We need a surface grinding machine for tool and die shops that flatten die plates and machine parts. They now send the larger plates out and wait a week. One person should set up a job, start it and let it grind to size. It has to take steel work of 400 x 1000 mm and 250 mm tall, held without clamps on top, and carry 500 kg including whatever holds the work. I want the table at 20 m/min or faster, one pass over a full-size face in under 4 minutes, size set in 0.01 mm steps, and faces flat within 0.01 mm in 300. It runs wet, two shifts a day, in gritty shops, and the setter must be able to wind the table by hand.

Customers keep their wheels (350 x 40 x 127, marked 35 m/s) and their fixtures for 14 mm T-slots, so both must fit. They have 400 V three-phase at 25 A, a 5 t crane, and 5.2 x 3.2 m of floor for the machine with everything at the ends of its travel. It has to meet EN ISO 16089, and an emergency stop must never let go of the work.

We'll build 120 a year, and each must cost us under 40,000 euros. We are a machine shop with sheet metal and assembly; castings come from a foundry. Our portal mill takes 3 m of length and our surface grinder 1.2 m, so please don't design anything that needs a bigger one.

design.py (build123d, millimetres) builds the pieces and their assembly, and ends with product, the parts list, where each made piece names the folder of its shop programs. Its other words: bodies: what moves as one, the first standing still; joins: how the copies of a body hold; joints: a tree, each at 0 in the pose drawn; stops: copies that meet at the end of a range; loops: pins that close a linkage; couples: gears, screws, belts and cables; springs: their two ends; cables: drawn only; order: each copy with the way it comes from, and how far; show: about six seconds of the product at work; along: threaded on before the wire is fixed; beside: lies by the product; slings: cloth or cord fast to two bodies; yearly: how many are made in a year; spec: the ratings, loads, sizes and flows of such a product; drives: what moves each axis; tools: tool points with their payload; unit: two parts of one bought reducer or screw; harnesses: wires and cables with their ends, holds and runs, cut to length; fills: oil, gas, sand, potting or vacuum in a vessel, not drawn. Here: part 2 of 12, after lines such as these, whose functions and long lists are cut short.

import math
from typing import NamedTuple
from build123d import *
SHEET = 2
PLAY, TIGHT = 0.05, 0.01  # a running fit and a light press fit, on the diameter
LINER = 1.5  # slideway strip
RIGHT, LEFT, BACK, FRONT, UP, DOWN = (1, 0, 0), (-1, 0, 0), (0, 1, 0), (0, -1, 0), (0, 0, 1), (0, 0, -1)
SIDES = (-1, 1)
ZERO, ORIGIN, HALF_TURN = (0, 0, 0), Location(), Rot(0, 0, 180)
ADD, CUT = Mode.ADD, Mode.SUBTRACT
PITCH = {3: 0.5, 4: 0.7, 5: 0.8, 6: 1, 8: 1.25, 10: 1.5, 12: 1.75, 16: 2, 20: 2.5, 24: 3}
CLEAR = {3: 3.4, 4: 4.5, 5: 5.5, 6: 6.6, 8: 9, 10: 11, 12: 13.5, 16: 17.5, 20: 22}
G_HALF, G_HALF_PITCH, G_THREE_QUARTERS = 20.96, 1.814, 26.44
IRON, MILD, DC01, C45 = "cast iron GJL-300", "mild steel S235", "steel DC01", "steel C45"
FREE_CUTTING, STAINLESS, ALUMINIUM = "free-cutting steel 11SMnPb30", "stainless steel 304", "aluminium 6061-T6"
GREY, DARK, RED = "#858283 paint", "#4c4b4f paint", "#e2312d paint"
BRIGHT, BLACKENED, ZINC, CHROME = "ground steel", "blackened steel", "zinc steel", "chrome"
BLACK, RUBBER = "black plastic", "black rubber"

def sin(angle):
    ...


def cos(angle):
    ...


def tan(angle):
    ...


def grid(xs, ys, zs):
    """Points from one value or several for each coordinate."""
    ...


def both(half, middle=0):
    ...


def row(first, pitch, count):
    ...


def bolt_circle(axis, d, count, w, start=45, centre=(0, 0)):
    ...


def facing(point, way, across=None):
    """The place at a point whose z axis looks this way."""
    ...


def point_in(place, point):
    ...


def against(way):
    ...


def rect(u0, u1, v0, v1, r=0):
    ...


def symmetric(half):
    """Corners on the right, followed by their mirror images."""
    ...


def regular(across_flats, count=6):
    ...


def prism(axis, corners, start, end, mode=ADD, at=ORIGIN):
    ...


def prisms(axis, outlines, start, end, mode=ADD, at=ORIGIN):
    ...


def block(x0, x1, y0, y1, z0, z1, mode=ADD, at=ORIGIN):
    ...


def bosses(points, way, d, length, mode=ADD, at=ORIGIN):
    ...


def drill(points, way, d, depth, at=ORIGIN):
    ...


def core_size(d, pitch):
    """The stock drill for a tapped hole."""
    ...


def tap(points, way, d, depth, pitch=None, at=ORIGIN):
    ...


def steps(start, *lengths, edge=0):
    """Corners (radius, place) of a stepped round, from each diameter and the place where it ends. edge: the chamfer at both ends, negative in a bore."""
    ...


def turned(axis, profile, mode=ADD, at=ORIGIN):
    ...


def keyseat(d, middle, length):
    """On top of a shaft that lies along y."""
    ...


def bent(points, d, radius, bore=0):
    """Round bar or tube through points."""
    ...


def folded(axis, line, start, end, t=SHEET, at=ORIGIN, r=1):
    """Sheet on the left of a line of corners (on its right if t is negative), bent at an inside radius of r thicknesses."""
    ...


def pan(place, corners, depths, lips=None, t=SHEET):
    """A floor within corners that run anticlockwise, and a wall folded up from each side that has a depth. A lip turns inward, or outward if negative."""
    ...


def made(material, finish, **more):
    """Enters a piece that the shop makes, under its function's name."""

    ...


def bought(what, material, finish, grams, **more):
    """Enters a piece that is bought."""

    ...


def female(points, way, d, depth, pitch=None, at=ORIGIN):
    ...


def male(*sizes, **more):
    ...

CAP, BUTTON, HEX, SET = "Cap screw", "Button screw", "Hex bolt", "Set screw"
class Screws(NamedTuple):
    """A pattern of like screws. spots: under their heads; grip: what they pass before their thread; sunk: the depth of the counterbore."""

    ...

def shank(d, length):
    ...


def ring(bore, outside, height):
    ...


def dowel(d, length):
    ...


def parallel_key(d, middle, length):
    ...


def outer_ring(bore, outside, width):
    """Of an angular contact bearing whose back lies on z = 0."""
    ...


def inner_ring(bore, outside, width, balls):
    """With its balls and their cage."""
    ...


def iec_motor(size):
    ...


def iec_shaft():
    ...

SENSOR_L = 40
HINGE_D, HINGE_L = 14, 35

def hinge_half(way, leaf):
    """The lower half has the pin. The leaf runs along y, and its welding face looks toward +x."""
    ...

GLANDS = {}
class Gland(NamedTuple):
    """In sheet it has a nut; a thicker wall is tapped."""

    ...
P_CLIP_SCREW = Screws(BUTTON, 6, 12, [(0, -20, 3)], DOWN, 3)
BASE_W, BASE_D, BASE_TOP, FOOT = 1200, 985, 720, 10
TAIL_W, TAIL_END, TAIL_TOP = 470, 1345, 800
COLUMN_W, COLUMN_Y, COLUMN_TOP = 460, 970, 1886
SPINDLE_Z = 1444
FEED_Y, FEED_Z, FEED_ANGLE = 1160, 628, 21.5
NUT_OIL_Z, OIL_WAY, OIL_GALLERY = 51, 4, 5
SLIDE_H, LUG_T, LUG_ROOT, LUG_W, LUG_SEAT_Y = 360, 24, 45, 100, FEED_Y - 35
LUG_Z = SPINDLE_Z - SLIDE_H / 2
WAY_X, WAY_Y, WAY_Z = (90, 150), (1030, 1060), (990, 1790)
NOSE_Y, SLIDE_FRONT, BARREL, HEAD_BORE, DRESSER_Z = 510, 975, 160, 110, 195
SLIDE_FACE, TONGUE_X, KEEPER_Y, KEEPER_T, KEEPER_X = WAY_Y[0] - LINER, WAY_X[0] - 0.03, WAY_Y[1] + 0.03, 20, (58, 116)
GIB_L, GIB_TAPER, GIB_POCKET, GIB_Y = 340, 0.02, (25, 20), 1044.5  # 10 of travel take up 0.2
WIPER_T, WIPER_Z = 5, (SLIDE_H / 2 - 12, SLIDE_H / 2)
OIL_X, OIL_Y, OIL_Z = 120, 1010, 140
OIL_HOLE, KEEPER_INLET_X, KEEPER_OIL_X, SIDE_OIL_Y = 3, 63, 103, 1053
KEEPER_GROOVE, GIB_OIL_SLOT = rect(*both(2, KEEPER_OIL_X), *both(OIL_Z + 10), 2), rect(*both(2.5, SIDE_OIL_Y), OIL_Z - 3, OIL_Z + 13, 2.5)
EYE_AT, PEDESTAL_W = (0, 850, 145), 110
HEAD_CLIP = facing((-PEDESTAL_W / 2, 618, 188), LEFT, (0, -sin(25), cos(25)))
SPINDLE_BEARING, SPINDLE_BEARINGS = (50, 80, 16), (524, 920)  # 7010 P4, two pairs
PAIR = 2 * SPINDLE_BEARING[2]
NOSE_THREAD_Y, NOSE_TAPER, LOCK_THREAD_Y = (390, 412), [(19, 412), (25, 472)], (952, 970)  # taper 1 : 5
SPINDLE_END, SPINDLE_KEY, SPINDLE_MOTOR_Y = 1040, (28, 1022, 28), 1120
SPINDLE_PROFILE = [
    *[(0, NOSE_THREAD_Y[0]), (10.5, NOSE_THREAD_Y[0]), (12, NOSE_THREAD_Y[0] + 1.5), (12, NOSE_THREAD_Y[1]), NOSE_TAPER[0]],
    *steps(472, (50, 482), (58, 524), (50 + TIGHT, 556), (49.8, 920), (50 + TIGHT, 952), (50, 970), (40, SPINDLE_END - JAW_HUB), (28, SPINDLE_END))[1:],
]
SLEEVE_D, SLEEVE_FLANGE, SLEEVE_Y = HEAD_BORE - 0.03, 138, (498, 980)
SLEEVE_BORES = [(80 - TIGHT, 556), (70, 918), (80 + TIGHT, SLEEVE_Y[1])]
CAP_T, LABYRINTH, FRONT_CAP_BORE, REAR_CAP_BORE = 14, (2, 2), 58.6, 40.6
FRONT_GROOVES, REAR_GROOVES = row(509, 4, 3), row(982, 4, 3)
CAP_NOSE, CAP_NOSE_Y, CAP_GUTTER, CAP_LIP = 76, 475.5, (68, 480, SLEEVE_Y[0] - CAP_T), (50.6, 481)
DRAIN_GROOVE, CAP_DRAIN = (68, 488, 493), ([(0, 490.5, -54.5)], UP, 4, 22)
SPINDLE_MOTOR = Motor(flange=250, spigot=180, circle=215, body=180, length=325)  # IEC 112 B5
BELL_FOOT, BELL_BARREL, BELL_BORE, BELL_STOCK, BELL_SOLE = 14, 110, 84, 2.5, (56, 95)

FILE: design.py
BELL_PILOT = 5  # in the bore that holds the cartridge

KEEPER_SCREWS = Screws(CAP, 10, 40, grid(both(68), KEEPER_Y + KEEPER_T, (-110, -37, 37, 110)), FRONT, KEEPER_T)
CARTRIDGE_SCREWS = Screws(CAP, 6, 25, bolt_circle("Y", 124, 4, SLEEVE_Y[0], 0), BACK, NOSE_Y - SLEEVE_Y[0])
FRONT_CAP_SCREWS = Screws(BUTTON, 5, 16, bolt_circle("Y", 95, 6, SLEEVE_Y[0] - 8, 0), BACK, 8, 6)
REAR_CAP_SCREWS = Screws(BUTTON, 5, 16, bolt_circle("Y", 95, 6, SLEEVE_Y[1] + 8, 0), FRONT, 8, 6)
BELL_SCREWS = Screws(CAP, 10, 40, grid(both(30), KEEPER_Y + BELL_FOOT, both(70)), FRONT, BELL_FOOT)
SPINDLE_MOTOR_SCREWS = Screws(CAP, 12, 30, bolt_circle("Y", SPINDLE_MOTOR.circle, 4, SPINDLE_MOTOR_Y + 12), FRONT, 12)
GUARD_SCREWS = Screws(CAP, 8, 25, grid(both(60), NOSE_Y - 4, both(60)), BACK, 4)
DRESSER_SCREWS = Screws(CAP, 8, 80, grid(both(40), (530, 675), DRESSER_Z + 63), DOWN, 63, 9)
BELLOWS_X, BELLOWS_FLANGE = (-116, 0, 116), 22
HEAD_BELLOWS_SCREWS = Screws(BUTTON, 5, 10, grid(BELLOWS_X, SLIDE_FRONT - SHEET, both((SLIDE_H - BELLOWS_FLANGE) / 2)), BACK, SHEET)
LIFT_READER_SCREWS = Screws(CAP, 4, 30, grid(104, KEEPER_Y + KEEPER_T + 22, (152, 172)), FRONT, 22)
OIL_PLUGS = [Screws(SET, 6, 8, [(s * WAY_X[1], OIL_Y, OIL_Z)], (-s, 0, 0)) for s in SIDES]
KEEPER_PLUGS, KEEPER_GALLERY = Screws(SET, 6, 8, grid(KEEPER_X[1], KEEPER_Y + KEEPER_T / 2, both(OIL_Z)), LEFT), KEEPER_X[1] - KEEPER_INLET_X + 2
HEAD_TAPPED = [KEEPER_SCREWS, CARTRIDGE_SCREWS, BELL_SCREWS, GUARD_SCREWS, DRESSER_SCREWS, HEAD_BELLOWS_SCREWS, *OIL_PLUGS, P_CLIP_SCREW.moved(HEAD_CLIP)]


def gib_back(z):
    return 81.5 - GIB_TAPER * z


GIB_WASHER_T = 4
GIB_SCREWS = [Screws(HEX, 8, 45, [(gib_back(s * GIB_L / 2) - 7, GIB_Y, s * (GIB_L / 2 + GIB_WASHER_T))], (0, 0, -s), GIB_POCKET[1] + GIB_WASHER_T - (SLIDE_H - GIB_L) / 2) for s in SIDES]


def head_casting():
    h, b = SLIDE_H / 2, BARREL / 2
    with BuildPart() as head:
        prism("Y", rect(-b, b, -b, b, 20), NOSE_Y, SLIDE_FRONT)
        prism("X", [(NOSE_Y, b), (SLIDE_FRONT, b), (SLIDE_FRONT, EYE_AT[2]), (750, EYE_AT[2], 20), (700, DRESSER_Z), (NOSE_Y, DRESSER_Z)], *both(PEDESTAL_W / 2))
        prisms("X", [rect(550, 655, b + 15, 165, 20), rect(700, 810, b + 10, 125, 15)], *both(PEDESTAL_W / 2), CUT)
        block(*both(WAY_X[1]), SLIDE_FRONT, SLIDE_FACE, -h, h)
        prism("Y", [(-TONGUE_X, -h), (gib_back(-h), -h), (gib_back(h), h), (-TONGUE_X, h)], SLIDE_FACE, KEEPER_Y)
        prism("Z", symmetric([(LUG_W / 2, KEEPER_Y), (LUG_W / 2, FEED_Y + 40, 25)]), -h, LUG_T - h)
        prism("X", [(KEEPER_Y, LUG_T - h), (LUG_SEAT_Y, LUG_T - h), (KEEPER_Y, LUG_ROOT - h)], *both(LUG_W / 2))
        drill([(0, NOSE_Y, 0)], BACK, HEAD_BORE, KEEPER_Y - NOSE_Y)
    return head.part


@made(IRON, GREY)
def make_wheelhead():
    with BuildPart() as head:
        add(head_casting())
        prisms("Y", [rect(a * (WAY_X[0] + 1), a * WAY_X[1], b * WIPER_Z[0], b * WIPER_Z[1]) for a in SIDES for b in SIDES], WAY_Y[0] - WIPER_T, WAY_Y[0], CUT)
        drill([(0, FEED_Y, -SLIDE_H / 2)], UP, 25 + PLAY, LUG_T)
        for screw in GIB_SCREWS:
            drill(screw.mouths(), against(screw.way), *GIB_POCKET)
            screw.tap()
        drill([(-WAY_X[1], OIL_Y, OIL_Z)], RIGHT, 5, 2 * WAY_X[1])  # oil gallery to both ways
        drill(grid(both(OIL_X), SLIDE_FACE, OIL_Z), FRONT, OIL_HOLE, SLIDE_FACE - OIL_Y)
        drill(grid(both(KEEPER_INLET_X), KEEPER_Y, OIL_Z), FRONT, OIL_WAY, KEEPER_Y - OIL_Y)  # on to the keepers
        for s in SIDES:  # and to tongue and gib
            drill([(s * TONGUE_X, SIDE_OIL_Y, OIL_Z)], (-s, 0, 0), OIL_HOLE, TONGUE_X - KEEPER_INLET_X)
        drill([(0, KEEPER_Y, OIL_Z)], FRONT, 5, KEEPER_Y - OIL_Y + 4)
        tap([(0, KEEPER_Y, OIL_Z)], FRONT, 8, 10, 1)
        tap([EYE_AT], DOWN, 16, 30)  # for an eye bolt
        for screws in HEAD_TAPPED:
            screws.tap()
    return head.part


@made("PTFE slideway liner", "#3f7f78 plastic")
def make_head_liner():
    with BuildPart() as liner:
        block(-29, 29, SLIDE_FACE, WAY_Y[0], *both(WIPER_Z[0]))
        prism("Y", rect(-2, 2, *both(OIL_Z + 5), 2), SLIDE_FACE, WAY_Y[0], CUT)
    return liner.part


@made("felt", "grey felt")
def make_way_wiper():
    with BuildPart() as wiper:
        block(-29, 29, WAY_Y[0] - WIPER_T, WAY_Y[0], *WIPER_Z)
    return wiper.part


@made(IRON, BRIGHT)
def make_gib():
    z = GIB_L / 2
    with BuildPart() as gib:
        prism("Y", [(gib_back(-z), -z), (TONGUE_X, -z), (TONGUE_X, z), (gib_back(z), z)], SLIDE_FACE + 0.03, WAY_Y[1])
        prism("X", GIB_OIL_SLOT, gib_back(z), TONGUE_X, CUT)
    return gib.part


@bought("hardened clamping washer DIN 6340 M8, 8.4 x 23 x 4", C45, BLACKENED, 11)
def make_gib_washer():
    return ring(8.4, 23, GIB_WASHER_T)


@made(IRON, BRIGHT)
def make_keeper():
    with BuildPart() as keeper:
        block(*KEEPER_X, KEEPER_Y, KEEPER_Y + KEEPER_T, *both(SLIDE_H / 2))
        KEEPER_SCREWS.clear()
        LIFT_READER_SCREWS.tap()
        prism("Y", KEEPER_GROOVE, KEEPER_Y, KEEPER_Y + 1, CUT)
        drill(grid((KEEPER_INLET_X, KEEPER_OIL_X), KEEPER_Y, both(OIL_Z)), BACK, OIL_HOLE, KEEPER_T / 2)
        drill(KEEPER_PLUGS.spots, LEFT, OIL_GALLERY, KEEPER_GALLERY)
        KEEPER_PLUGS.tap()
    return keeper.part


@made("nitriding steel 31CrMoV9", BRIGHT, threads=[thread | {"left": True} for thread in male([(0, NOSE_THREAD_Y[0], 0)], BACK, 24, 22, 2)])
def make_spindle():
    with BuildPart() as spindle:
        turned("Y", SPINDLE_PROFILE)
        keyseat(*SPINDLE_KEY)
    return spindle.part


@bought("parallel key DIN 6885 A 8 x 7 x 28", C45, BRIGHT, 11)
def make_spindle_key():
    return parallel_key(*SPINDLE_KEY)


@bought("angular contact bearing 7010, 50 x 80 x 16, 15 deg, P4, of a matched back-to-back pair, light preload 110 N", "bearing steel 100Cr6", BRIGHT, 117)
def make_spindle_bearing_outer():
    return outer_ring(*SPINDLE_BEARING)


@bought("angular contact bearing 7010, 50 x 80 x 16, 15 deg, P4, of a matched back-to-back pair, light preload 110 N", "bearing steel 100Cr6", BRIGHT, 143)
def make_spindle_bearing_inner():
    return inner_ring(*SPINDLE_BEARING, 19)


@made(C45, BRIGHT)
def make_inner_spacer():
    front, back = SPINDLE_BEARINGS[0] + PAIR, SPINDLE_BEARINGS[1]
    with BuildPart() as spacer:
        turned("Y", rect(25.05, 30, front, back))
    return spacer.part


def slotted_nut(d, outside, width):
    with BuildPart() as nut:
        turned("Z", [(d / 2, 0), (d / 2 + 4, 0), (outside / 2, 2), (outside / 2, width), (d / 2, width)])
        with PolarLocations(outside / 2, 4):
            Box(4, 5, 2 * width, mode=CUT)
    return nut.part


@bought("precision lock nut M50x1.5, 70 x 14", C45, BLACKENED, 190, threads=female([ZERO], UP, 50, 14, 1.5))
def make_spindle_lock_nut():
    return slotted_nut(50, 70, 14)


@made(C45, BRIGHT)
def make_spindle_sleeve():
    """Its flange is screwed to the head's nose. The front pair of bearings is fixed in it, and the rear pair floats."""
    with BuildPart() as sleeve:
        turned("Y", steps(SLEEVE_Y[0], (SLEEVE_FLANGE, NOSE_Y), (SLEEVE_D, SLEEVE_Y[1]), edge=1))
        turned("Y", steps(SLEEVE_Y[0], *SLEEVE_BORES), CUT)
        CARTRIDGE_SCREWS.clear()
        FRONT_CAP_SCREWS.tap()
        REAR_CAP_SCREWS.tap()
    return sleeve.part


def labyrinth(bore, grooves):
    drill([(0, grooves[0] - 20, 0)], BACK, bore, 60)
    for y in grooves:
        drill([(0, y, 0)], BACK, bore + 2 * LABYRINTH[1], LABYRINTH[0])


@made(C45, BLACKENED)
def make_front_cap():
    """Its nose runs inside the wheel hub, which flings the coolant off. The gutter leads splash round the gap, and what creeps in drains from the first groove."""
    with BuildPart() as cap:
        turned("Y", steps(CAP_NOSE_Y, (CAP_NOSE, CAP_GUTTER[1]), CAP_GUTTER[::2], (109, SLEEVE_Y[0]), (79.9, SPINDLE_BEARINGS[0]), edge=0.5))
        turned("Y", steps(CAP_NOSE_Y, CAP_LIP, (FRONT_CAP_BORE, DRAIN_GROOVE[1]), DRAIN_GROOVE[::2]), CUT)
        labyrinth(FRONT_CAP_BORE, FRONT_GROOVES)
        drill([(0, SPINDLE_BEARINGS[0], 0)], FRONT, 70, 2)
        drill(*CAP_DRAIN)
        FRONT_CAP_SCREWS.clear()
    return cap.part


@made(C45, BLACKENED)
def make_rear_cap():
    with BuildPart() as cap:
        turned("Y", steps(SLEEVE_Y[1] - 4, (79.9, SLEEVE_Y[1]), (109, SLEEVE_Y[1] + CAP_T), edge=0.5))
        labyrinth(REAR_CAP_BORE, REAR_GROOVES)
        REAR_CAP_SCREWS.clear()
    return cap.part


def bell_casting():
    """Parted on x = 0, and drafted both ways from there."""
    front, back, rim, (a, b) = KEEPER_Y - BELL_PILOT - BELL_STOCK, SPINDLE_MOTOR_Y + BELL_STOCK, SPINDLE_MOTOR.flange / 2 + BELL_STOCK, BELL_SOLE
    sole, flange, draft = KEEPER_Y + BELL_FOOT, SPINDLE_MOTOR_Y - 16, rim * tan(1.5)
    with BuildPart() as bell:
        prism("Y", [(0, -b - 2), (a, -b, 8), (a, b, 8), (0, b + 2), (-a, b, 8), (-a, -b, 8)], front - 5, sole + 5)
        bosses([(0, flange - 5, 0)], BACK, 2 * rim, back - flange + 10)
        prisms("Z", [[(0, near - draft), (rim + 1, near), (rim + 1, far), (0, far + draft), (-rim - 1, far), (-rim - 1, near)] for near, far in ((front, sole), (flange, back))], -rim - 1, rim + 1, Mode.INTERSECT)
        bosses([(0, sole, 0)], BACK, BELL_BARREL + 2 * BELL_STOCK, flange - sole)
    return bell.part


@made(IRON, GREY)
def make_motor_bell():
    front, back = KEEPER_Y, SPINDLE_MOTOR_Y
    with BuildPart() as bell:
        add(bell_casting())
        turned("Y", steps(front - BELL_PILOT, (SLEEVE_D, front), (SPINDLE_MOTOR.flange, front + BELL_FOOT), (BELL_BARREL, front + 39), (SPINDLE_MOTOR.flange, back)), Mode.INTERSECT)
        turned("Y", steps(front - BELL_PILOT, (BELL_BORE, back - 4.5), (SPINDLE_MOTOR.spigot + PLAY, back)), CUT)
        BELL_SCREWS.clear()
        drill(BELL_SCREWS.spots, BACK, BELL_SCREWS.counterbore(), back - front)
        SPINDLE_MOTOR_SCREWS.tap()
    return bell.part


@bought("three-phase motor IEC 112M B5, 400 V 4 kW, 1450 rpm", ALUMINIUM, DARK, 38000)
def make_spindle_motor():
    with BuildPart() as motor:
        add(iec_motor(SPINDLE_MOTOR))
        drill(bolt_circle("Z", SPINDLE_MOTOR.circle, 4, 0), DOWN, 14.5, 12)
    return motor.part


@bought("three-phase motor IEC 112M B5, 400 V 4 kW, 1450 rpm", C45, BRIGHT, 630)
def make_spindle_motor_shaft():
    return iec_shaft()


# ---------------------------------------------------------------- Wheel, guard, nozzle and dresser

WHEEL_D, WHEEL_BORE, WHEEL_Y, FLANGE_D = 350, 127, (425, 465), 180
HUB_SEAT, HUB_BACK = 78, 480
RELIEF_D, FLANGE_RELIEF = 148, 1  # both flanges bear on the wheel only outside this
PULLER_D, PULLER_PITCH, PULLER_L = 68, 2, 12  # the thread for the wheel puller
HUB_RECESS = (CAP_NOSE + 2, 474)  # over the front cap's nose
HUB_TAPER = [(18.6 - TIGHT, 408), (25.2 - TIGHT, HUB_RECESS[1])]  # the nose nut draws it 0.1 up the taper
NOSE_NUT_Y = (392, HUB_TAPER[0][1])
WEIGHT_Y, WEIGHT_CIRCLE, WEIGHT_W = (401, 409), 72, 20
WEIGHT_NOTCH = rect(-14, 14, *both(13, WEIGHT_CIRCLE - 0.5), 3.5)
BALANCE_WEIGHTS = [Rot(0, angle, 0) for angle in row(0, 120, 3)]
FLANGE_SCREWS = Screws(CAP, 8, 25, bolt_circle("Y", 100, 6, WEIGHT_Y[0] + 13, 0), BACK, 13, 13)
WEIGHT_SCREW = Screws(SET, 6, 8, [(0, WEIGHT_Y[0], WEIGHT_CIRCLE)], BACK)

GUARD_W, GUARD_T, GUARD_Y, GUARD_Z, GUARD_CORNER = 400, 3, 383, (-95, 190), 73
GUARD_BACK = NOSE_Y - GUARD_SCREWS.grip
GUARD_OUTLINE = symmetric([(GUARD_W / 2, GUARD_Z[0]), (GUARD_W / 2, GUARD_Z[1] - GUARD_CORNER), (GUARD_W / 2 - GUARD_CORNER, GUARD_Z[1])])
GUARD_HINGES = grid(-(GUARD_W + HINGE_D) / 2, GUARD_Y, (-56, 73))
LATCH_AT, LATCH_BAR, SWITCH_BAR = (188, 50), (18, 20), 25
SWITCH_BLOCK = facing((GUARD_W / 2 - 41, GUARD_Y + 2 + SENSOR_L - SWITCH_BAR / 2, GUARD_Z[1] - GUARD_CORNER + 41), (-1, 0, -1)) * Pos(0, 0, GUARD_T)
DOOR_SWITCH_AT = point_in(SWITCH_BLOCK, (0, SENSOR_L - SWITCH_BAR / 2, SWITCH_BAR / 2))
SWITCH_SCREWS = Screws(BUTTON, 5, 16, grid(both(13), 0, -GUARD_T), UP, GUARD_T)
PIPE_AT, PIPE_CLAMP_END, PIPE_CLAMP_Z, PIPE_THREAD_L = (237, 445), 260, (6, 55), 14
NOZZLE_Z, NOZZLE_W = -148, 36
PIPE_ENDS = (NOZZLE_Z + 10, 300)
NOZZLE_SIDE = [(-107, NOZZLE_Z), (18, NOZZLE_Z), (18, NOZZLE_Z + 20), (-18, NOZZLE_Z + 20), (-107, NOZZLE_Z + 5)]
NOZZLE_CHANNEL = (rect(-125, 13, -13, 13, 6), 3)
PIPE_KNOB_AT = (PIPE_AT[0] + 11, PIPE_AT[1], sum(PIPE_CLAMP_Z) / 2)
COOLANT_VALVE_Z, COOLANT_VALVE_L = PIPE_ENDS[1] - 10, 85

DIAMOND_Y, DRESS_STROKE, DRESS_FEED = sum(WHEEL_Y) / 2, 28, 40  # it follows the wheel down to 271
DRESSER_Y, DRESSER_TOP, SLIDE_TOP = (500, 695), 267, 262
DOVETAIL_Z, DOVETAIL_H, DOVETAIL_NECK, DOVETAIL_Y = 227, 12, 44, (490, 665)
DOVETAIL_W = DOVETAIL_NECK + 2 * DOVETAIL_H * tan(30)
SLIDE_HEAD = [(30, DIAMOND_Y - 25), (30, DIAMOND_Y + 21), (DOVETAIL_NECK / 2, DIAMOND_Y + 21, 5.5)]
DRESSER_SLIDE_PLAN = symmetric([*SLIDE_HEAD, (DOVETAIL_NECK / 2, DOVETAIL_Y[1])])
DRESSER_SLIDE_FOOT = symmetric([*SLIDE_HEAD, (DOVETAIL_NECK / 2, DOVETAIL_Y[0], 5.5), *[(DOVETAIL_W / 2, y) for y in DOVETAIL_Y]])
LEVER_PIVOT, LEVER_PIN_Z, LEVER_L, LEVER_EYE = (620, 210), 248, 145, (-12.5, 60)
LEVER_SLOT, LEVER_BOSS = rect(-4.05, 4.05, 33, 53, 4.05), (16, 1.8)
PIN_SLOT = rect(*both(DRESS_STROKE + 4, LEVER_PIVOT[0]), *both(4.5, LEVER_PIN_Z), 4.5)
DIAMOND_L, DIAMOND_SHANK, QUILL_D, QUILL_L, QUILL_THREAD_L = 12, 12, 16, 96, 16
QUILL_FOOT, QUILL_SLEEVE_Z, QUILL_WEB, DRESS_STEM = WHEEL_D / 2 + 0.5 + DIAMOND_L, (DRESSER_Z + 0.3, 322), 310, 12
QUILL_TOP, DRESS_SCREW_D, DRESS_PITCH = QUILL_FOOT + QUILL_L, 8, 1
DRESS_THREAD_Z = (QUILL_TOP - QUILL_THREAD_L - DRESS_FEED, QUILL_TOP)
QUILL_FLAT, QUILL_KEY_Z = QUILL_D / 2 - 1.5, 215
QUILL_KEY = Screws(SET, 6, 8, [(-QUILL_FLAT - PLAY - 8, 0, QUILL_KEY_Z)], RIGHT)
QUILL_FLAT_Z = (QUILL_KEY_Z - QUILL_KEY.d / 2, QUILL_KEY_Z + QUILL_KEY.d / 2 + DRESS_FEED)
THIMBLE_D, THIMBLE_Z = 38, (320, 350)
TICKS = bolt_circle("Z", THIMBLE_D + 0.4, 50, THIMBLE_Z[0], 0)
THIMBLE_SCREW = Screws(SET, 6, 8, [(0, 14, 342)], FRONT, -5)
SLEEVE_SCREW = Screws(SET, 6, 8, [(0, DIAMOND_Y - 20.5, 244)], BACK, -4.5)
SLEEVE_SEAT, SLEEVE_DIMPLE = 28, ([(0, -14, SLEEVE_SCREW.spots[0][2])], BACK, 6.1, 1.5)
OILER_AT, OILER_SEAT, OILER_DEPTH = (27, 512, DRESSER_TOP), (6, 7), 38
QUILL_SLOT = rect(-10, 10, *both(DRESS_STROKE + 10, DIAMOND_Y), 10)
SLOT_COVER_SCREWS = Screws(BUTTON, 5, 16, grid(both(50), both(45, DIAMOND_Y), DRESSER_Z), DOWN, DRESSER_Z - GUARD_Z[1] + GUARD_T)
SHUTTER, SHUTTER_ROOM, SHUTTER_ROOF = rect(-19, 19, -70, 70, 3), rect(-21, 21, DRESSER_Y[0] - 12, 548, 6), DRESSER_Z + 3
DOVETAIL_PLAY, DRESSER_GIB_T, GIB_DIMPLE_X = 0.015, 4, -28
DRESSER_GIB_SCREWS = Screws(CAP, 4, 30, grid(GIB_DIMPLE_X - 30, (548, 632), DOVETAIL_Z + DOVETAIL_H / 2), RIGHT, 8)
QUILL_LOCK_Z = 212


@made(C45, BLACKENED, threads=female([(0, NOSE_NUT_Y[0], 0)], BACK, PULLER_D, PULLER_L, PULLER_PITCH))
def make_wheel_hub():
    front, floor = NOSE_NUT_Y
    with BuildPart() as hub:
        turned("Y", steps(front, (HUB_SEAT, WHEEL_Y[0] + 2), (WHEEL_BORE - PLAY, WHEEL_Y[1]), (FLANGE_D, HUB_BACK), edge=1))
        turned("Y", [(0, floor), *HUB_TAPER, *steps(HUB_RECESS[1], (HUB_RECESS[0], HUB_BACK))[1:]], CUT)
        turned("Y", steps(front, (PULLER_D, front + PULLER_L), (PULLER_D + 0.5, floor)), CUT)
        turned("Y", rect((WHEEL_BORE - PLAY) / 2, RELIEF_D / 2, WHEEL_Y[1], WHEEL_Y[1] + FLANGE_RELIEF), CUT)
        FLANGE_SCREWS.tap()
    return hub.part


@bought("grinding wheel ISO 525 type 1, 350 x 40 x 127, WA 46 K V, 35 m/s, with blotters", "alumina", "#e9e7df paint", 7200)
def make_grinding_wheel():
    with BuildPart() as wheel:
        turned("Y", rect(WHEEL_BORE / 2, WHEEL_D / 2, *WHEEL_Y))
    return wheel.part


def weight_section(play):
    narrow, wide = WEIGHT_Y
    half = WEIGHT_W / 2 - play
    neck = half - (wide - narrow) * tan(14)
    return [(WEIGHT_CIRCLE - neck, narrow), (WEIGHT_CIRCLE - half, wide), (WEIGHT_CIRCLE + half, wide), (WEIGHT_CIRCLE + neck, narrow)]


@made(C45, BLACKENED)
def make_wheel_flange():
    with BuildPart() as flange:
        turned("Y", steps(WEIGHT_Y[0], (FLANGE_D, WHEEL_Y[0]), edge=1))
        drill([(0, WEIGHT_Y[0], 0)], BACK, HUB_SEAT + PLAY, WHEEL_Y[0] - WEIGHT_Y[0])
        drill([(0, WHEEL_Y[0], 0)], FRONT, RELIEF_D, FLANGE_RELIEF)
        turned("Y", weight_section(0), CUT)
        for at in BALANCE_WEIGHTS:
            prism("Y", WEIGHT_NOTCH, *WEIGHT_Y, CUT, at * Rot(0, 60, 0))
        FLANGE_SCREWS.clear()
    return flange.part


@made(C45, BRIGHT)
def make_balance_weight():
    with BuildPart() as weight:
        turned("Y", weight_section(0.1))
        block(-10, 10, *WEIGHT_Y, 0, FLANGE_D, Mode.INTERSECT)
        WEIGHT_SCREW.tap()
    return weight.part


@made(C45, BLACKENED, threads=[thread | {"left": True} for thread in female([(0, NOSE_NUT_Y[0], 0)], BACK, 24, 16, 2)])
def make_nose_nut():
    with BuildPart() as nut:
        prism("Y", regular(46), *NOSE_NUT_Y)
        drill([(0, NOSE_NUT_Y[0], 0)], BACK, 24, 20)
    return nut.part


def guard_plate(front, back):
    prism("Y", [(x, z, 2 * GUARD_T * (z > 0)) for x, z in GUARD_OUTLINE], front, back)


@made(MILD, RED)
def make_guard_back():
    x, _, z = DOOR_SWITCH_AT
    with BuildPart() as plate:
        guard_plate(GUARD_BACK, NOSE_Y)
        drill([(0, GUARD_BACK, 0)], BACK, SLEEVE_FLANGE + 2, 4)
        drill([(x, GUARD_BACK, z)], BACK, 12, 4)
        GUARD_SCREWS.clear()
    return plate.part


@made(MILD, RED)
def make_guard_band():
    with BuildPart() as band:
        folded("Y", GUARD_OUTLINE, GUARD_Y, GUARD_BACK, GUARD_T)
        prism("Z", QUILL_SLOT, GUARD_Z[1] - GUARD_T, GUARD_Z[1], CUT)
        SLOT_COVER_SCREWS.clear()
        SWITCH_SCREWS.clear(SWITCH_BLOCK)
    return band.part


@made(MILD, RED)
def make_spark_flap():
    x = GUARD_T - GUARD_W / 2
    with BuildPart() as flap:
        prism("X", rect(GUARD_Y + 3, GUARD_BACK - 3, GUARD_Z[0] - 28, GUARD_Z[0] + 20, 3), x, x + GUARD_T)
    return flap.part


@made(MILD, RED, threads=female([(LATCH_AT[0], GUARD_Y, LATCH_AT[1])], BACK, 8, 20))
def make_latch_block():
    x, z = LATCH_AT
    with BuildPart() as latch:
        block(*both(LATCH_BAR[0] / 2, x), GUARD_Y, GUARD_Y + LATCH_BAR[1], *both(10, z))
        tap([(x, GUARD_Y, z)], BACK, 8, 20)
    return latch.part


@made(ALUMINIUM, "aluminium")
def make_switch_block():
    with BuildPart() as holder:
        block(-20, 20, *both(SWITCH_BAR / 2), 0, SWITCH_BAR)
        tap([(0, -SWITCH_BAR / 2, SWITCH_BAR / 2)], BACK, 12, SWITCH_BAR, 1)
        SWITCH_SCREWS.tap()
    return holder.part


@made(MILD, RED)
def make_guard_door():
    with BuildPart() as door:
        guard_plate(GUARD_Y - GUARD_T, GUARD_Y)
        drill([(LATCH_AT[0], GUARD_Y, LATCH_AT[1])], FRONT, CLEAR[8], GUARD_T)
    return door.part


@bought("weld-on lift-off hinge 14 x 70, short leaf", MILD, RED, 50)
def make_guard_hinge_pin():
    return hinge_half(DOWN, 12)


@bought("weld-on lift-off hinge 14 x 70, short leaf", MILD, RED, 32)
def make_guard_hinge_socket():
    return hinge_half(UP, -GUARD_T)


@made(FREE_CUTTING, CHROME, threads=male([(0, 0, -2)], DOWN, 8, 14))
def make_latch_knob():
    with BuildPart() as knob:
        turned("Z", steps(-16, (8, -2), (6.2, 0), (16, 10), (32, 22), edge=1))
    return knob.part


@made(MILD, RED)
def make_pipe_clamp():
    x, y = PIPE_AT
    with BuildPart() as clamp:
        block(GUARD_W / 2, PIPE_CLAMP_END, *both(20, y), *PIPE_CLAMP_Z)
        drill([(x, y, 0)], UP, 22.1, 60)
        tap([(PIPE_CLAMP_END, *PIPE_KNOB_AT[1:])], LEFT, 8, 16)
    return clamp.part


@bought("star knob DIN 6336, 40 across, stud M8 x 20", "PA6-GF30", BLACK, 25, threads=male([ZERO], UP, 8, 20))
def make_pipe_knob():
    with BuildPart() as knob:
        turned("Z", steps(0, (8, 20), (18, 33), (40, 45), edge=1))
        drill(bolt_circle("Z", 46, 7, 33), UP, 13, 12)
    return knob.part


@made(MILD, ZINC)
def make_slot_cover():
    with BuildPart() as cover:
        prism("Z", rect(-60, 60, *both(55, DIAMOND_Y), 3), GUARD_Z[1], DRESSER_Z)
        prism("Z", QUILL_SLOT, GUARD_Z[1], DRESSER_Z, CUT)
        SLOT_COVER_SCREWS.clear()
    return cover.part


@made(STAINLESS, "stainless steel")
def make_slot_shutter():
    """It travels with the quill and keeps the guard's slot shut."""
    with BuildPart() as shutter:
        prism("Z", SHUTTER, QUILL_SLEEVE_Z[0], QUILL_SLEEVE_Z[0] + SHEET)
        drill([(0, 0, QUILL_SLEEVE_Z[0])], UP, 28.2, SHEET)
    return shutter.part


@made(STAINLESS, CHROME, threads=[male([(0, 0, z)], way, G_HALF, PIPE_THREAD_L, G_HALF_PITCH)[0] for z, way in zip(PIPE_ENDS, (UP, DOWN))])
def make_nozzle_pipe():
    low, high = PIPE_ENDS
    with BuildPart() as pipe:
        turned("Z", steps(low, (G_HALF, low + PIPE_THREAD_L), (22, high - PIPE_THREAD_L), (G_HALF, high)))
        Hole(8)
    return pipe.part


@made(ALUMINIUM, "aluminium", threads=female([(0, 0, NOZZLE_Z)], UP, G_HALF, 20, G_HALF_PITCH))
def make_nozzle():
    channel, depth = NOZZLE_CHANNEL
    with BuildPart() as nozzle:
        prism("Y", NOZZLE_SIDE, *both(NOZZLE_W / 2))
        prism("Z", channel, NOZZLE_Z, NOZZLE_Z + depth, CUT)
        drill([(0, 0, NOZZLE_Z)], UP, G_HALF, 20)
    return nozzle.part


@made("aluminium 5052-H32", "aluminium")
def make_nozzle_lid():
    with BuildPart() as lid:
        block(NOZZLE_SIDE[0][0], NOZZLE_SIDE[1][0], *both(NOZZLE_W / 2), NOZZLE_Z - 1.5, NOZZLE_Z)
    return lid.part


@bought("mini ball valve G1/2 with a 16 hose tail", "brass CW617N", "brass", 130, threads=female([ZERO], UP, G_HALF, 13, G_HALF_PITCH))
def make_coolant_valve():
    with BuildPart() as valve:
        prism("Z", regular(25), 0, 58)
        bosses([(0, 0, 58)], UP, 16, COOLANT_VALVE_L - 58)
        bosses([(0, 0, 32)], FRONT, 20, 17)
        turned("Z", steps(0, (G_HALF, 13), (10, COOLANT_VALVE_L)), CUT)
        turned("Y", steps(-17, (10 + PLAY, -9), (16 + PLAY, 9)), CUT, Pos(0, 0, 32))
    return valve.part


@bought("mini ball valve G1/2 with a 16 hose tail", "zinc", DARK, 25)
def make_coolant_valve_handle():
    with BuildPart() as handle:
        turned("Y", steps(-26, (10, -8.95), (16, 8.95)), at=Pos(0, 0, 32))
        prism("Y", rect(-25, 30, 26, 38, 6), -26, -18)
        Hole(5)
    return handle.part


def dovetail(play, top):
    neck, foot = DOVETAIL_NECK / 2 + play, DOVETAIL_W / 2 + play
    return symmetric([(foot, DOVETAIL_Z), (neck, DOVETAIL_Z + DOVETAIL_H), (neck, top)])


@made(IRON, GREY)
def make_dresser_body():
    with BuildPart() as body:
        prism("Z", rect(-50, 50, *DRESSER_Y, 2), DRESSER_Z, DRESSER_TOP)
        prism("Y", dovetail(DOVETAIL_PLAY + DRESSER_GIB_T / 2, DRESSER_TOP), *DRESSER_Y, CUT, Pos(-DRESSER_GIB_T / 2, 0, 0))
        prism("Z", SHUTTER_ROOM, DRESSER_Z, SHUTTER_ROOF, CUT)
        DRESSER_GIB_SCREWS.tap()
        prism("X", PIN_SLOT, 0, 50, CUT)
        tap([(50, *LEVER_PIVOT)], LEFT, 8, 16)
        turned("Z", [*steps(0, OILER_SEAT)[:-1], (0, OILER_SEAT[1] + 1.7)], CUT, facing(OILER_AT, DOWN))
        drill([OILER_AT], DOWN, OIL_WAY, OILER_DEPTH)
        DRESSER_SCREWS.clear()
    return body.part


def dresser_gib_section():
    foot, neck = [(-x, z) for x, z in dovetail(DOVETAIL_PLAY, SLIDE_TOP)[:2]]
    return [foot, neck, *[(x - DRESSER_GIB_T + 0.2, z) for x, z in (neck, foot)]]


@made("brass C360", "brass")
def make_dresser_gib():
    """Two locked screws stand in its dimples and set the slide's play."""
    with BuildPart() as gib:
        prism("Y", dresser_gib_section(), *DRESSER_Y)
        drill(DRESSER_GIB_SCREWS.spots, RIGHT, DRESSER_GIB_SCREWS.d + 0.2, DRESSER_GIB_SCREWS.length)
    return gib.part


@made(IRON, BRIGHT)
def make_dresser_slide():
    with BuildPart() as slide:
        prism("Y", dovetail(0, SLIDE_TOP), DOVETAIL_Y[0] - 6, DOVETAIL_Y[1])
        prism("Z", DRESSER_SLIDE_FOOT, DOVETAIL_Z, SLIDE_TOP, Mode.INTERSECT)
        prism("Z", DRESSER_SLIDE_PLAN, DOVETAIL_Z, SLIDE_TOP)
        drill([(0, DIAMOND_Y, DOVETAIL_Z)], UP, SLEEVE_SEAT, 40)
        drill([(DOVETAIL_NECK / 2, LEVER_PIVOT[0], LEVER_PIN_Z)], LEFT, 8 - 2 * TIGHT, 20)
        SLEEVE_SCREW.tap()
    return slide.part


@bought("drive-in oil cup DIN 3410, shank 6, with spring lid", "brass C360", "brass", 4)
def make_oil_cup():
    with BuildPart() as cup:
        turned("Z", steps(-6, (OILER_SEAT[0] + 2 * TIGHT, 0), (9, 7), (10, 9), edge=0.5))
        turned("Z", steps(-6, (OIL_WAY, 1), (7, 7)), CUT)
    return cup.part

@made(C45, CHROME)
def make_dresser_lever():
    with BuildPart() as lever:
        prism("X", symmetric([(11, LEVER_EYE[0], 10), (11, LEVER_EYE[1], 4)]), 0, 10)
        turned("Z", steps(LEVER_EYE[1], (10, LEVER_L)), at=Pos(5, 0, 0))
        bosses([ZERO], LEFT, *LEVER_BOSS)
        drill([(10, 0, 0)], LEFT, 10 + 2 * PLAY, 12)
        prism("X", LEVER_SLOT, 0, 10, CUT)
    return lever.part


@bought("shoulder screw ISO 7379 10 x 12, M8", "bolt steel 23MnB4", BLACKENED, 20, threads=male([ZERO], DOWN, 8, 13))
def make_lever_pivot():
    with BuildPart() as screw:
        shank(8, 13)
        turned("Z", steps(0, (10, 12), (16, 19)))
        prism("Z", regular(5), 15, 19, CUT)
    return screw.part


@bought("ball knob DIN 319 C, 32, M10", "bakelite", BLACK, 20, threads=female([(0, 0, -14)], UP, 10, 17))
def make_ball_knob():
    with BuildPart() as knob:
        Sphere(16)
        block(-16, 16, -16, 16, -16, -14, CUT)
        drill([(0, 0, -14)], UP, 10, 17)
    return knob.part


@made(FREE_CUTTING, CHROME)
def make_quill_sleeve():
    """It slips into the slide down to its shoulder, and a set screw stands in its dimple."""
    low, high = QUILL_SLEEVE_Z
    with BuildPart() as sleeve:
        turned("Z", steps(low, (SLEEVE_SEAT - 4 * TIGHT, SLIDE_TOP), (32, high), edge=0.5))
        turned("Z", steps(low, (QUILL_D, QUILL_WEB - 2), (QUILL_D - 0.5, QUILL_WEB), (DRESS_STEM, high)), CUT)
        QUILL_KEY.tap()
        drill(*SLEEVE_DIMPLE)
        drill([(0, 0, QUILL_LOCK_Z)], BACK, 6, QUILL_D)
    return sleeve.part


@bought("flat knurled screw DIN 653, M6 x 10, brass", "brass C360", BLACKENED, 20, threads=male([ZERO], UP, 6, 10))
def make_quill_lock():
    with BuildPart() as screw:
        turned("Z", steps(0, (6, 10), (24, 15), edge=0.6))
        drill(bolt_circle("Z", 25, 24, 10), UP, 2, 5)
    return screw.part


@made(C45, BRIGHT, threads=female([(0, 0, QUILL_TOP)], DOWN, DRESS_SCREW_D, QUILL_THREAD_L, DRESS_PITCH))
def make_dresser_quill():
    """A set screw on its flat keeps it from turning and ends its travel."""
    with BuildPart() as quill:
        turned("Z", steps(QUILL_FOOT, (QUILL_D - 3 * TIGHT, QUILL_TOP), edge=0.5))
        turned("Z", steps(QUILL_FOOT, (10, QUILL_FOOT + DIAMOND_SHANK + 3), (core_size(10, PITCH[10]), QUILL_TOP - QUILL_THREAD_L), (DRESS_SCREW_D, QUILL_TOP)), CUT)
        block(-QUILL_D, -QUILL_FLAT, *both(QUILL_D), *QUILL_FLAT_Z, CUT)
    return quill.part


@made(C45, BRIGHT, threads=male([(0, 0, DRESS_THREAD_Z[0])], UP, DRESS_SCREW_D, DRESS_THREAD_Z[1] - DRESS_THREAD_Z[0], DRESS_PITCH))
def make_dresser_screw():
    """Its collar and the thimble hold it to the sleeve's web."""
    with BuildPart() as screw:
        turned("Z", steps(DRESS_THREAD_Z[0], (DRESS_SCREW_D, QUILL_WEB - 4), (QUILL_D - 1, QUILL_WEB), (DRESS_STEM - PLAY, THIMBLE_Z[1] + 9), edge=0.5))
    return screw.part


@bought("single-point dressing diamond 1 carat, M10 shank", C45, BRIGHT, 15, threads=male([ZERO], UP, 10, DIAMOND_SHANK))
def make_diamond():
    with BuildPart() as diamond:
        turned("Z", [(0, -DIAMOND_L), (5, -6), (5, DIAMOND_SHANK), (0, DIAMOND_SHANK)])
        prism("Z", regular(13), -4, 0)
    return diamond.part


@made(FREE_CUTTING, CHROME)
def make_thimble():
    low, high = THIMBLE_Z
    with BuildPart() as thimble:
        turned("Z", steps(low, (THIMBLE_D, high), edge=0.5))
        turned("Z", steps(low, (32.4, QUILL_SLEEVE_Z[1]), (DRESS_STEM, high)), CUT)
        drill(TICKS, UP, 1, 4)  # 0.02 a division
        THIMBLE_SCREW.tap()
    return thimble.part


# ---------------------------------------------------------------- Column

COLUMN_WALL, COLUMN_FOOT, COLUMN_INSIDE = 20, 40, 1085
COLUMN_SIDE = [(COLUMN_Y, TAIL_TOP), (TAIL_END, TAIL_TOP), (TAIL_END, 1520), (1234, COLUMN_TOP, 6), (COLUMN_Y, COLUMN_TOP)]
COLUMN_CORE = [(COLUMN_INSIDE, TAIL_TOP + COLUMN_FOOT), (1325, TAIL_TOP + COLUMN_FOOT), (1325, 1517), (1219, 1866, 10), (COLUMN_INSIDE, 1866)]
COLUMN_RIBS, RECESS_Z = row(1060, 220, 4), (925, 1845)
WAY_SEAT = rect(-157, 157, RECESS_Z[0] + 30, RECESS_Z[1] - 20, 10)
COLUMN_WAY = Pos(0, 0, sum(WAY_Z) / 2)
DOWEL_D, DOWEL_L, DOWELS = 12, 60, grid(both(180), 1160, TAIL_TOP)
MOTOR_COVER_END, MOTOR_COVER_Z = 1480, (1050, 1730)
DUCT_W, DUCT_D, DUCT_Z = 260, 40, (582, MOTOR_COVER_Z[0] - 2)
LAMP_PORT, LAMP_PORT_D, LIFT_SENSOR_AT = (COLUMN_W / 2, 1076, 1569), 14, (104, KEEPER_Y + KEEPER_T + 2, 1764)
LIFT_SCALE_X, LIFT_SCALE_Z = (-152, -130), (985, 1490)
GLANDS["guard gland"] = Gland("Mini", (COLUMN_W / 2, 1140, 1460), RIGHT, COLUMN_WALL)
GLANDS["oil gland"] = Gland("Small", (-COLUMN_W / 2, 1190, 950), LEFT, COLUMN_WALL)
SHIELD_END, SHIELD_Y, SHIELD_Z = -400, 1040, (1090, 1430)
SHIELD_CLIP, COLUMN_CLIP = facing((-380, SHIELD_Y + SHEET, 1135), BACK, (cos(15), 0, sin(15))), facing((-COLUMN_W / 2, 1020, 1550), LEFT, FRONT)

WAY_SCREWS = Screws(CAP, 10, 40, grid(both(135), WAY_Y[0] + 14, row(WAY_Z[0] + 40, 120, 7)), BACK, 16, 14)
COLUMN_SCREWS = Screws(CAP, 16, 70, grid(both(180), (1115, 1205, 1295), TAIL_TOP + COLUMN_FOOT), DOWN, COLUMN_FOOT)
FASCIA_SCREWS = Screws(BUTTON, 5, 10, grid(both(169), COLUMN_Y - SHEET, (1427, 1628, 1829)), BACK, SHEET)
COLUMN_BELLOWS_SCREWS = Screws(BUTTON, 5, 10, grid(BELLOWS_X, SLIDE_FRONT - SHEET, (RECESS_Z[0] - 11, RECESS_Z[1] + 11)), BACK, SHEET)
MOTOR_COVER_SCREWS = [Screws(BUTTON, 6, 12, grid(s * (COLUMN_W / 2 + SHEET), 1300, (1100, 1340, 1580)), (-s, 0, 0), SHEET) for s in SIDES]
REAR_DUCT_SCREWS = Screws(BUTTON, 6, 12, grid(both(DUCT_W / 2 + 12), TAIL_END + SHEET, (700, 1000)), FRONT, SHEET)
LAMP_SCREWS = Screws(BUTTON, 5, 16, bolt_circle("X", 66, 4, COLUMN_W / 2 + 8, centre=LAMP_PORT[1:]), LEFT, 8)
LIFT_SENSOR_SCREWS = Screws(CAP, 6, 25, grid((148, 130), COLUMN_INSIDE + 14, LIFT_SENSOR_AT[2] + 4), FRONT, 14)
LIFT_SCALE_SCREWS = Screws(CAP, 4, 30, grid(sum(LIFT_SCALE_X) / 2, COLUMN_INSIDE + 22, (LIFT_SCALE_Z[0] + 8, LIFT_SCALE_Z[1] - 8)), FRONT, 22)
SHIELD_SCREWS = Screws(BUTTON, 6, 12, grid(-COLUMN_W / 2 - SHEET, SHIELD_Y + 20, both(130, sum(SHIELD_Z) / 2)), RIGHT, SHEET)
COLUMN_TAPPED = [WAY_SCREWS, FASCIA_SCREWS, COLUMN_BELLOWS_SCREWS, *MOTOR_COVER_SCREWS, REAR_DUCT_SCREWS, LAMP_SCREWS, SHIELD_SCREWS, P_CLIP_SCREW.moved(COLUMN_CLIP)]
COLUMN_INNER_HOLES = [(screws.d, [(x, WAY_Y[1] - 5, z) for x, _, z in screws.spots]) for screws in (LIFT_SENSOR_SCREWS, LIFT_SCALE_SCREWS)]


def column_casting():
    w = COLUMN_W / 2
    inner = w - COLUMN_WALL
    with BuildPart() as column:
        prism("X", COLUMN_SIDE, -w, w)
        fillet(column.edges().filter_by(Axis.Z).group_by(Axis.Y)[0], 8)
        prism("X", COLUMN_CORE, -inner, inner, CUT)
        prisms("Z", [rect(s * 178, s * inner, COLUMN_Y + COLUMN_WALL, COLUMN_INSIDE + 20, 8) for s in SIDES], TAIL_TOP + COLUMN_FOOT, 1850, CUT)
        prisms("Y", [rect(s * 180, s * inner, z, z + 16) for s in SIDES for z in COLUMN_RIBS], COLUMN_Y + 10, 1262)
        block(-160, 160, COLUMN_Y, SLIDE_FRONT, RECESS_Z[0] - 26, RECESS_Z[1] + 26, CUT)
        block(-160, 160, COLUMN_Y, WAY_Y[1] - 5, *RECESS_Z, CUT)
        prism("Y", rect(-120, 120, *WAY_Z, 10), COLUMN_Y, COLUMN_INSIDE, CUT)
        prism("Y", symmetric([(110, 880, 20), (110, 1062, 10), (172, 1062, 20), (172, 1722, 20)]), 1263, TAIL_END, CUT)
        prism("Z", rect(-150, 150, COLUMN_INSIDE + 5, 1315, 20), TAIL_TOP, TAIL_TOP + COLUMN_FOOT, CUT)
        drill([(-w, 1130, 1825)], RIGHT, 40, COLUMN_W)  # for the lifting bar
    return column.part


@made(IRON, GREY)
def make_column():
    with BuildPart() as column:
        add(column_casting())
        prism("Y", WAY_SEAT, COLUMN_Y, WAY_Y[1], CUT)
        for screws in (*COLUMN_TAPPED, *mount_screws("Column-1")):
            screws.tap()
        for d, spots in [*COLUMN_INNER_HOLES, (WAY_SCREWS.d, WAY_SCREWS.mouths())]:
            drill(spots, BACK, d, 30)
        drill([LAMP_PORT], LEFT, LAMP_PORT_D, COLUMN_WALL)
        GLANDS["guard gland"].cut()
        GLANDS["oil gland"].cut()
        drill(DOWELS, UP, DOWEL_D, COLUMN_FOOT)
        COLUMN_SCREWS.clear()
    return column.part


@bought("ISO2338 12x60", C45, BRIGHT, 53)
def make_column_dowel():
    return dowel(DOWEL_D, DOWEL_L)


def hole_plug(d, wall):
    """Its barb catches behind the wall."""
    r = d / 2
    with BuildPart() as plug:
        turned("Z", [(0, 2), (r + 3, 2, 1), (r + 3, 0), (r - 0.1, 0), (r - 0.1, -wall), (r + 0.4, -wall), (r - 0.6, -wall - 3), (r - 1.2, -wall - 3), (r - 1.2, 0), (0, 0)])
        with Locations((0, 0, -wall - 3)), PolarLocations(r, 6):
            Box(4, r / 3, 2 * wall, mode=CUT)
    return plug.part


@bought("snap-in hole plug 40", "LDPE", "#858283 plastic", 6, flexible=True)
def make_column_plug():
    return hole_plug(40, COLUMN_WALL)


@made("tool steel O1", BRIGHT)
def make_column_way():
    with BuildPart() as way:
        block(*WAY_X, *WAY_Y, *both((WAY_Z[1] - WAY_Z[0]) / 2))
        WAY_SCREWS.clear(COLUMN_WAY.inverse())
    return way.part


@bought("brass cap for an M10 guideway counterbore, 18 x 3.5, driven in and stoned flush", "brass C360", "brass", 7)
def make_way_plug():
    with BuildPart() as plug:
        r = WAY_SCREWS.counterbore() / 2 + 4 * TIGHT
        turned("Z", [(0, -3.5), (r - 0.5, -3.5), (r, -3), (r, 0), (0, 0)])
    return plug.part


@made(DC01, GREY)
def make_fascia():
    with BuildPart() as fascia:
        prism("Y", symmetric([(142, 1794), (142, 1388), (178, 1388), (178, COLUMN_TOP)]), COLUMN_Y - SHEET, COLUMN_Y)
        FASCIA_SCREWS.clear()
    return fascia.part


@made(DC01, GREY)
def make_column_shield():
    """It stops the spray that passes between the left panel and the column."""
    x = -COLUMN_W / 2
    with BuildPart() as shield:
        folded("Z", [(SHIELD_END, SHIELD_Y), (x, SHIELD_Y), (x, SHIELD_Y + 32)], *SHIELD_Z)
        drill(P_CLIP_SCREW.mouths(), DOWN, CLEAR[6], SHEET, SHIELD_CLIP)
        SHIELD_SCREWS.clear()
    return shield.part


def way_cover(low, high, folds):
    """Pleated between two angle flanges."""
    pitch = (high - low - 2 * SHEET) / folds / 2
    pleats = [(SLIDE_FRONT + 3 + 24 * (k % 2), low + SHEET + k * pitch) for k in range(2 * folds + 1)]
    with BuildPart() as cover:
        prism("X", pleats + [(y + 2, z) for y, z in pleats[::-1]], -155, 155)
        for z, s in ((low, -1), (high, 1)):
            block(-155, 155, SLIDE_FRONT - SHEET, SLIDE_FRONT + 8, z, z - s * SHEET)
            block(-140, 140, SLIDE_FRONT - SHEET, SLIDE_FRONT, z, z + s * BELLOWS_FLANGE)
            drill(grid(BELLOWS_X, SLIDE_FRONT, z + s * BELLOWS_FLANGE / 2), FRONT, CLEAR[5], SHEET)
    return cover.part


@bought("bellows way cover 310 x 26, 14 folds, 60 to 500 long", "rubber coated fabric", RUBBER, 260, flexible=True)
def make_upper_bellows():
    return way_cover(SPINDLE_Z + SLIDE_H / 2, RECESS_Z[1], 14)


@bought("bellows way cover 310 x 26, 15 folds, 65 to 540 long", "rubber coated fabric", RUBBER, 280, flexible=True)
def make_lower_bellows():
    return way_cover(RECESS_Z[0], LUG_Z, 15)


@made(DC01, GREY)
def make_motor_cover():
    w, (low, high) = COLUMN_W / 2 + SHEET, MOTOR_COVER_Z
    with BuildPart() as cover:
        pan(facing((0, MOTOR_COVER_END, 0), FRONT), rect(-w, w, low, high), (MOTOR_COVER_END - TAIL_END - 1, 196, 196, 196))
        prisms("Y", [rect(*both(40, x), *both(3, z), 3) for x in (-100, 0, 100) for z in row(low + 100, 30, 17)], MOTOR_COVER_END - SHEET, MOTOR_COVER_END, CUT)
        for screws in MOTOR_COVER_SCREWS:
            screws.clear()
    return cover.part


@made(ALUMINIUM, "aluminium")
def make_sensor_bracket():
    x, _, z = LIFT_SENSOR_AT
    with BuildPart() as bracket:
        block(x - 12, 157, COLUMN_INSIDE, COLUMN_INSIDE + LIFT_SENSOR_SCREWS.grip, *both(11, z))
        tap([(x, COLUMN_INSIDE, z)], BACK, 12, LIFT_SENSOR_SCREWS.grip, 1)
        LIFT_SENSOR_SCREWS.clear()
    return bracket.part


@bought("glass linear scale, 420 travel, 1 um, 5 V TTL", ALUMINIUM, "aluminium", 480)
def make_lift_scale():
    with BuildPart() as scale_body:
        block(*LIFT_SCALE_X, COLUMN_INSIDE, COLUMN_INSIDE + 22, *LIFT_SCALE_Z)
        block(LIFT_SCALE_X[1] - 10, LIFT_SCALE_X[1], 1092, 1098, LIFT_SCALE_Z[0] + 20, LIFT_SCALE_Z[1] - 20, CUT)
        LIFT_SCALE_SCREWS.clear()
    return scale_body.part


@bought("glass linear scale, 420 travel, 1 um, 5 V TTL", "zinc", DARK, 90)
def make_lift_reader():
    back = KEEPER_Y + KEEPER_T
    with BuildPart() as reader:
        prism("Z", [(-94, back), (-116, back), (-116, back + 7), (-129, back + 7), (-129, back + 22), (-94, back + 22)], -180, -130)
        block(-138, -129, 1092.2, 1097.8, -170, -140)
        LIFT_READER_SCREWS.clear(Rot(0, 180, 0))
    return reader.part


LAMP_HEAD, LAMP_D, LAMP_L = Pos(315, LAMP_PORT[1], 1628) * Rot(0, 36, 0), 90, 120


def lamp_ring(profile):
    """Bezel or cap, with its finger grips."""
    with BuildPart() as rim:
        turned("Z", profile, at=LAMP_HEAD)
        drill(bolt_circle("Z", LAMP_D + 26, 12, -10, 15), UP, 22, LAMP_L + 20, LAMP_HEAD)
        drill([ZERO], UP, LAMP_D, LAMP_L, LAMP_HEAD)
    return rim.part


@bought("halogen machine lamp 24 V 50 W on a jointed arm", ALUMINIUM, "black paint", 600)
def make_lamp_arm():
    x, y, z = LAMP_PORT
    with BuildPart() as arm:
        turned("X", [(0, 0), (41, 0), (41, 8), (25, 8), (20, 30, 6), (0, 30)], at=Pos(LAMP_PORT))
        bent([(x + 25, y, z), (x + 55, y, z - 16), (x + 105, y, z - 16), point_in(LAMP_HEAD, (47, 0, 12))], 16, 12)
        bosses(grid((x + 58, x + 100), y - 14, z - 14), BACK, 30, 28)
        add(lamp_ring(rect(36, 49, -4, 7, 1.5)))
        add(lamp_ring([(0, LAMP_L - 6), (49, LAMP_L - 6, 1.5), (49, LAMP_L + 2, 1.5), (30, LAMP_L + 6, 10), (0, LAMP_L + 6)]))
        block(43, 56, -10, 10, 2, 26, at=LAMP_HEAD)
        block(43, 48, -6, 6, 26, LAMP_L, at=LAMP_HEAD)  # it carries the leads to the cap
        drill([ZERO], UP, LAMP_D, LAMP_L, LAMP_HEAD)
        LAMP_SCREWS.clear()
    return arm.part


@bought("halogen machine lamp 24 V 50 W on a jointed arm", ALUMINIUM, CHROME, 450)
def make_lamp_head():
    with BuildPart() as head:
        bosses([ZERO], UP, LAMP_D, LAMP_L, at=LAMP_HEAD)
        turned("Z", [(0, 0), (35, 0), (25, 25, 20), (8, 32), (8, 12, 5), (0, 12)], CUT, LAMP_HEAD)
    return head.part


@bought("halogen machine lamp 24 V 50 W on a jointed arm", "glass", "clear", 35)
def make_lamp_glass():
    with BuildPart() as glass:
        bosses([ZERO], UP, 72, 3, at=LAMP_HEAD * Pos(0, 0, -3))
    return glass.part


# ---------------------------------------------------------------- Vee ways, 90 degrees, lined on the upper member

CROSS_WAY_X, CROSS_WAY_APEX, CROSS_VEE_Y = 542, 682, (200, 980)
TABLE_WAY_Y, TABLE_WAY_APEX, TABLE_WAY_TOP, TABLE_VEE_L, TABLE_UNDER = 120, 877, 905, 1060, 915  # vees and wipers stay on the saddle over the whole stroke
LINER_RISE, CROSS_FLAT, TABLE_FLAT, VEE_WIPER_T = LINER / sin(45), 11, 3, 5
LEAD_IN, LEAD_IN_DROP = 16, 4  # at both ends of the cross ways, where the saddle's wipers come on
WIPER_SCREWS = Screws(BUTTON, 5, 16, grid(both(9), VEE_WIPER_T + SHEET, 22), FRONT, VEE_WIPER_T + SHEET)
CROSS_WIPERS = [Pos(x, y, CROSS_WAY_APEX) * end for x in both(CROSS_WAY_X) for y, end in zip(CROSS_VEE_Y, (HALF_TURN, ORIGIN))]
TABLE_WIPERS = [Pos(s * TABLE_VEE_L / 2, y, TABLE_WAY_APEX) * Rot(0, 0, -90 * s) for y in both(TABLE_WAY_Y) for s in SIDES]


def vee(centre, apex, flat, top):
    return [(centre - flat, apex + flat), (centre + flat, apex + flat), (centre + top - apex, top), (centre - top + apex, top)]


def cross_vees(rise=0):
    return [vee(x, CROSS_WAY_APEX + rise, CROSS_FLAT, BASE_TOP + 1) for x in both(CROSS_WAY_X)]
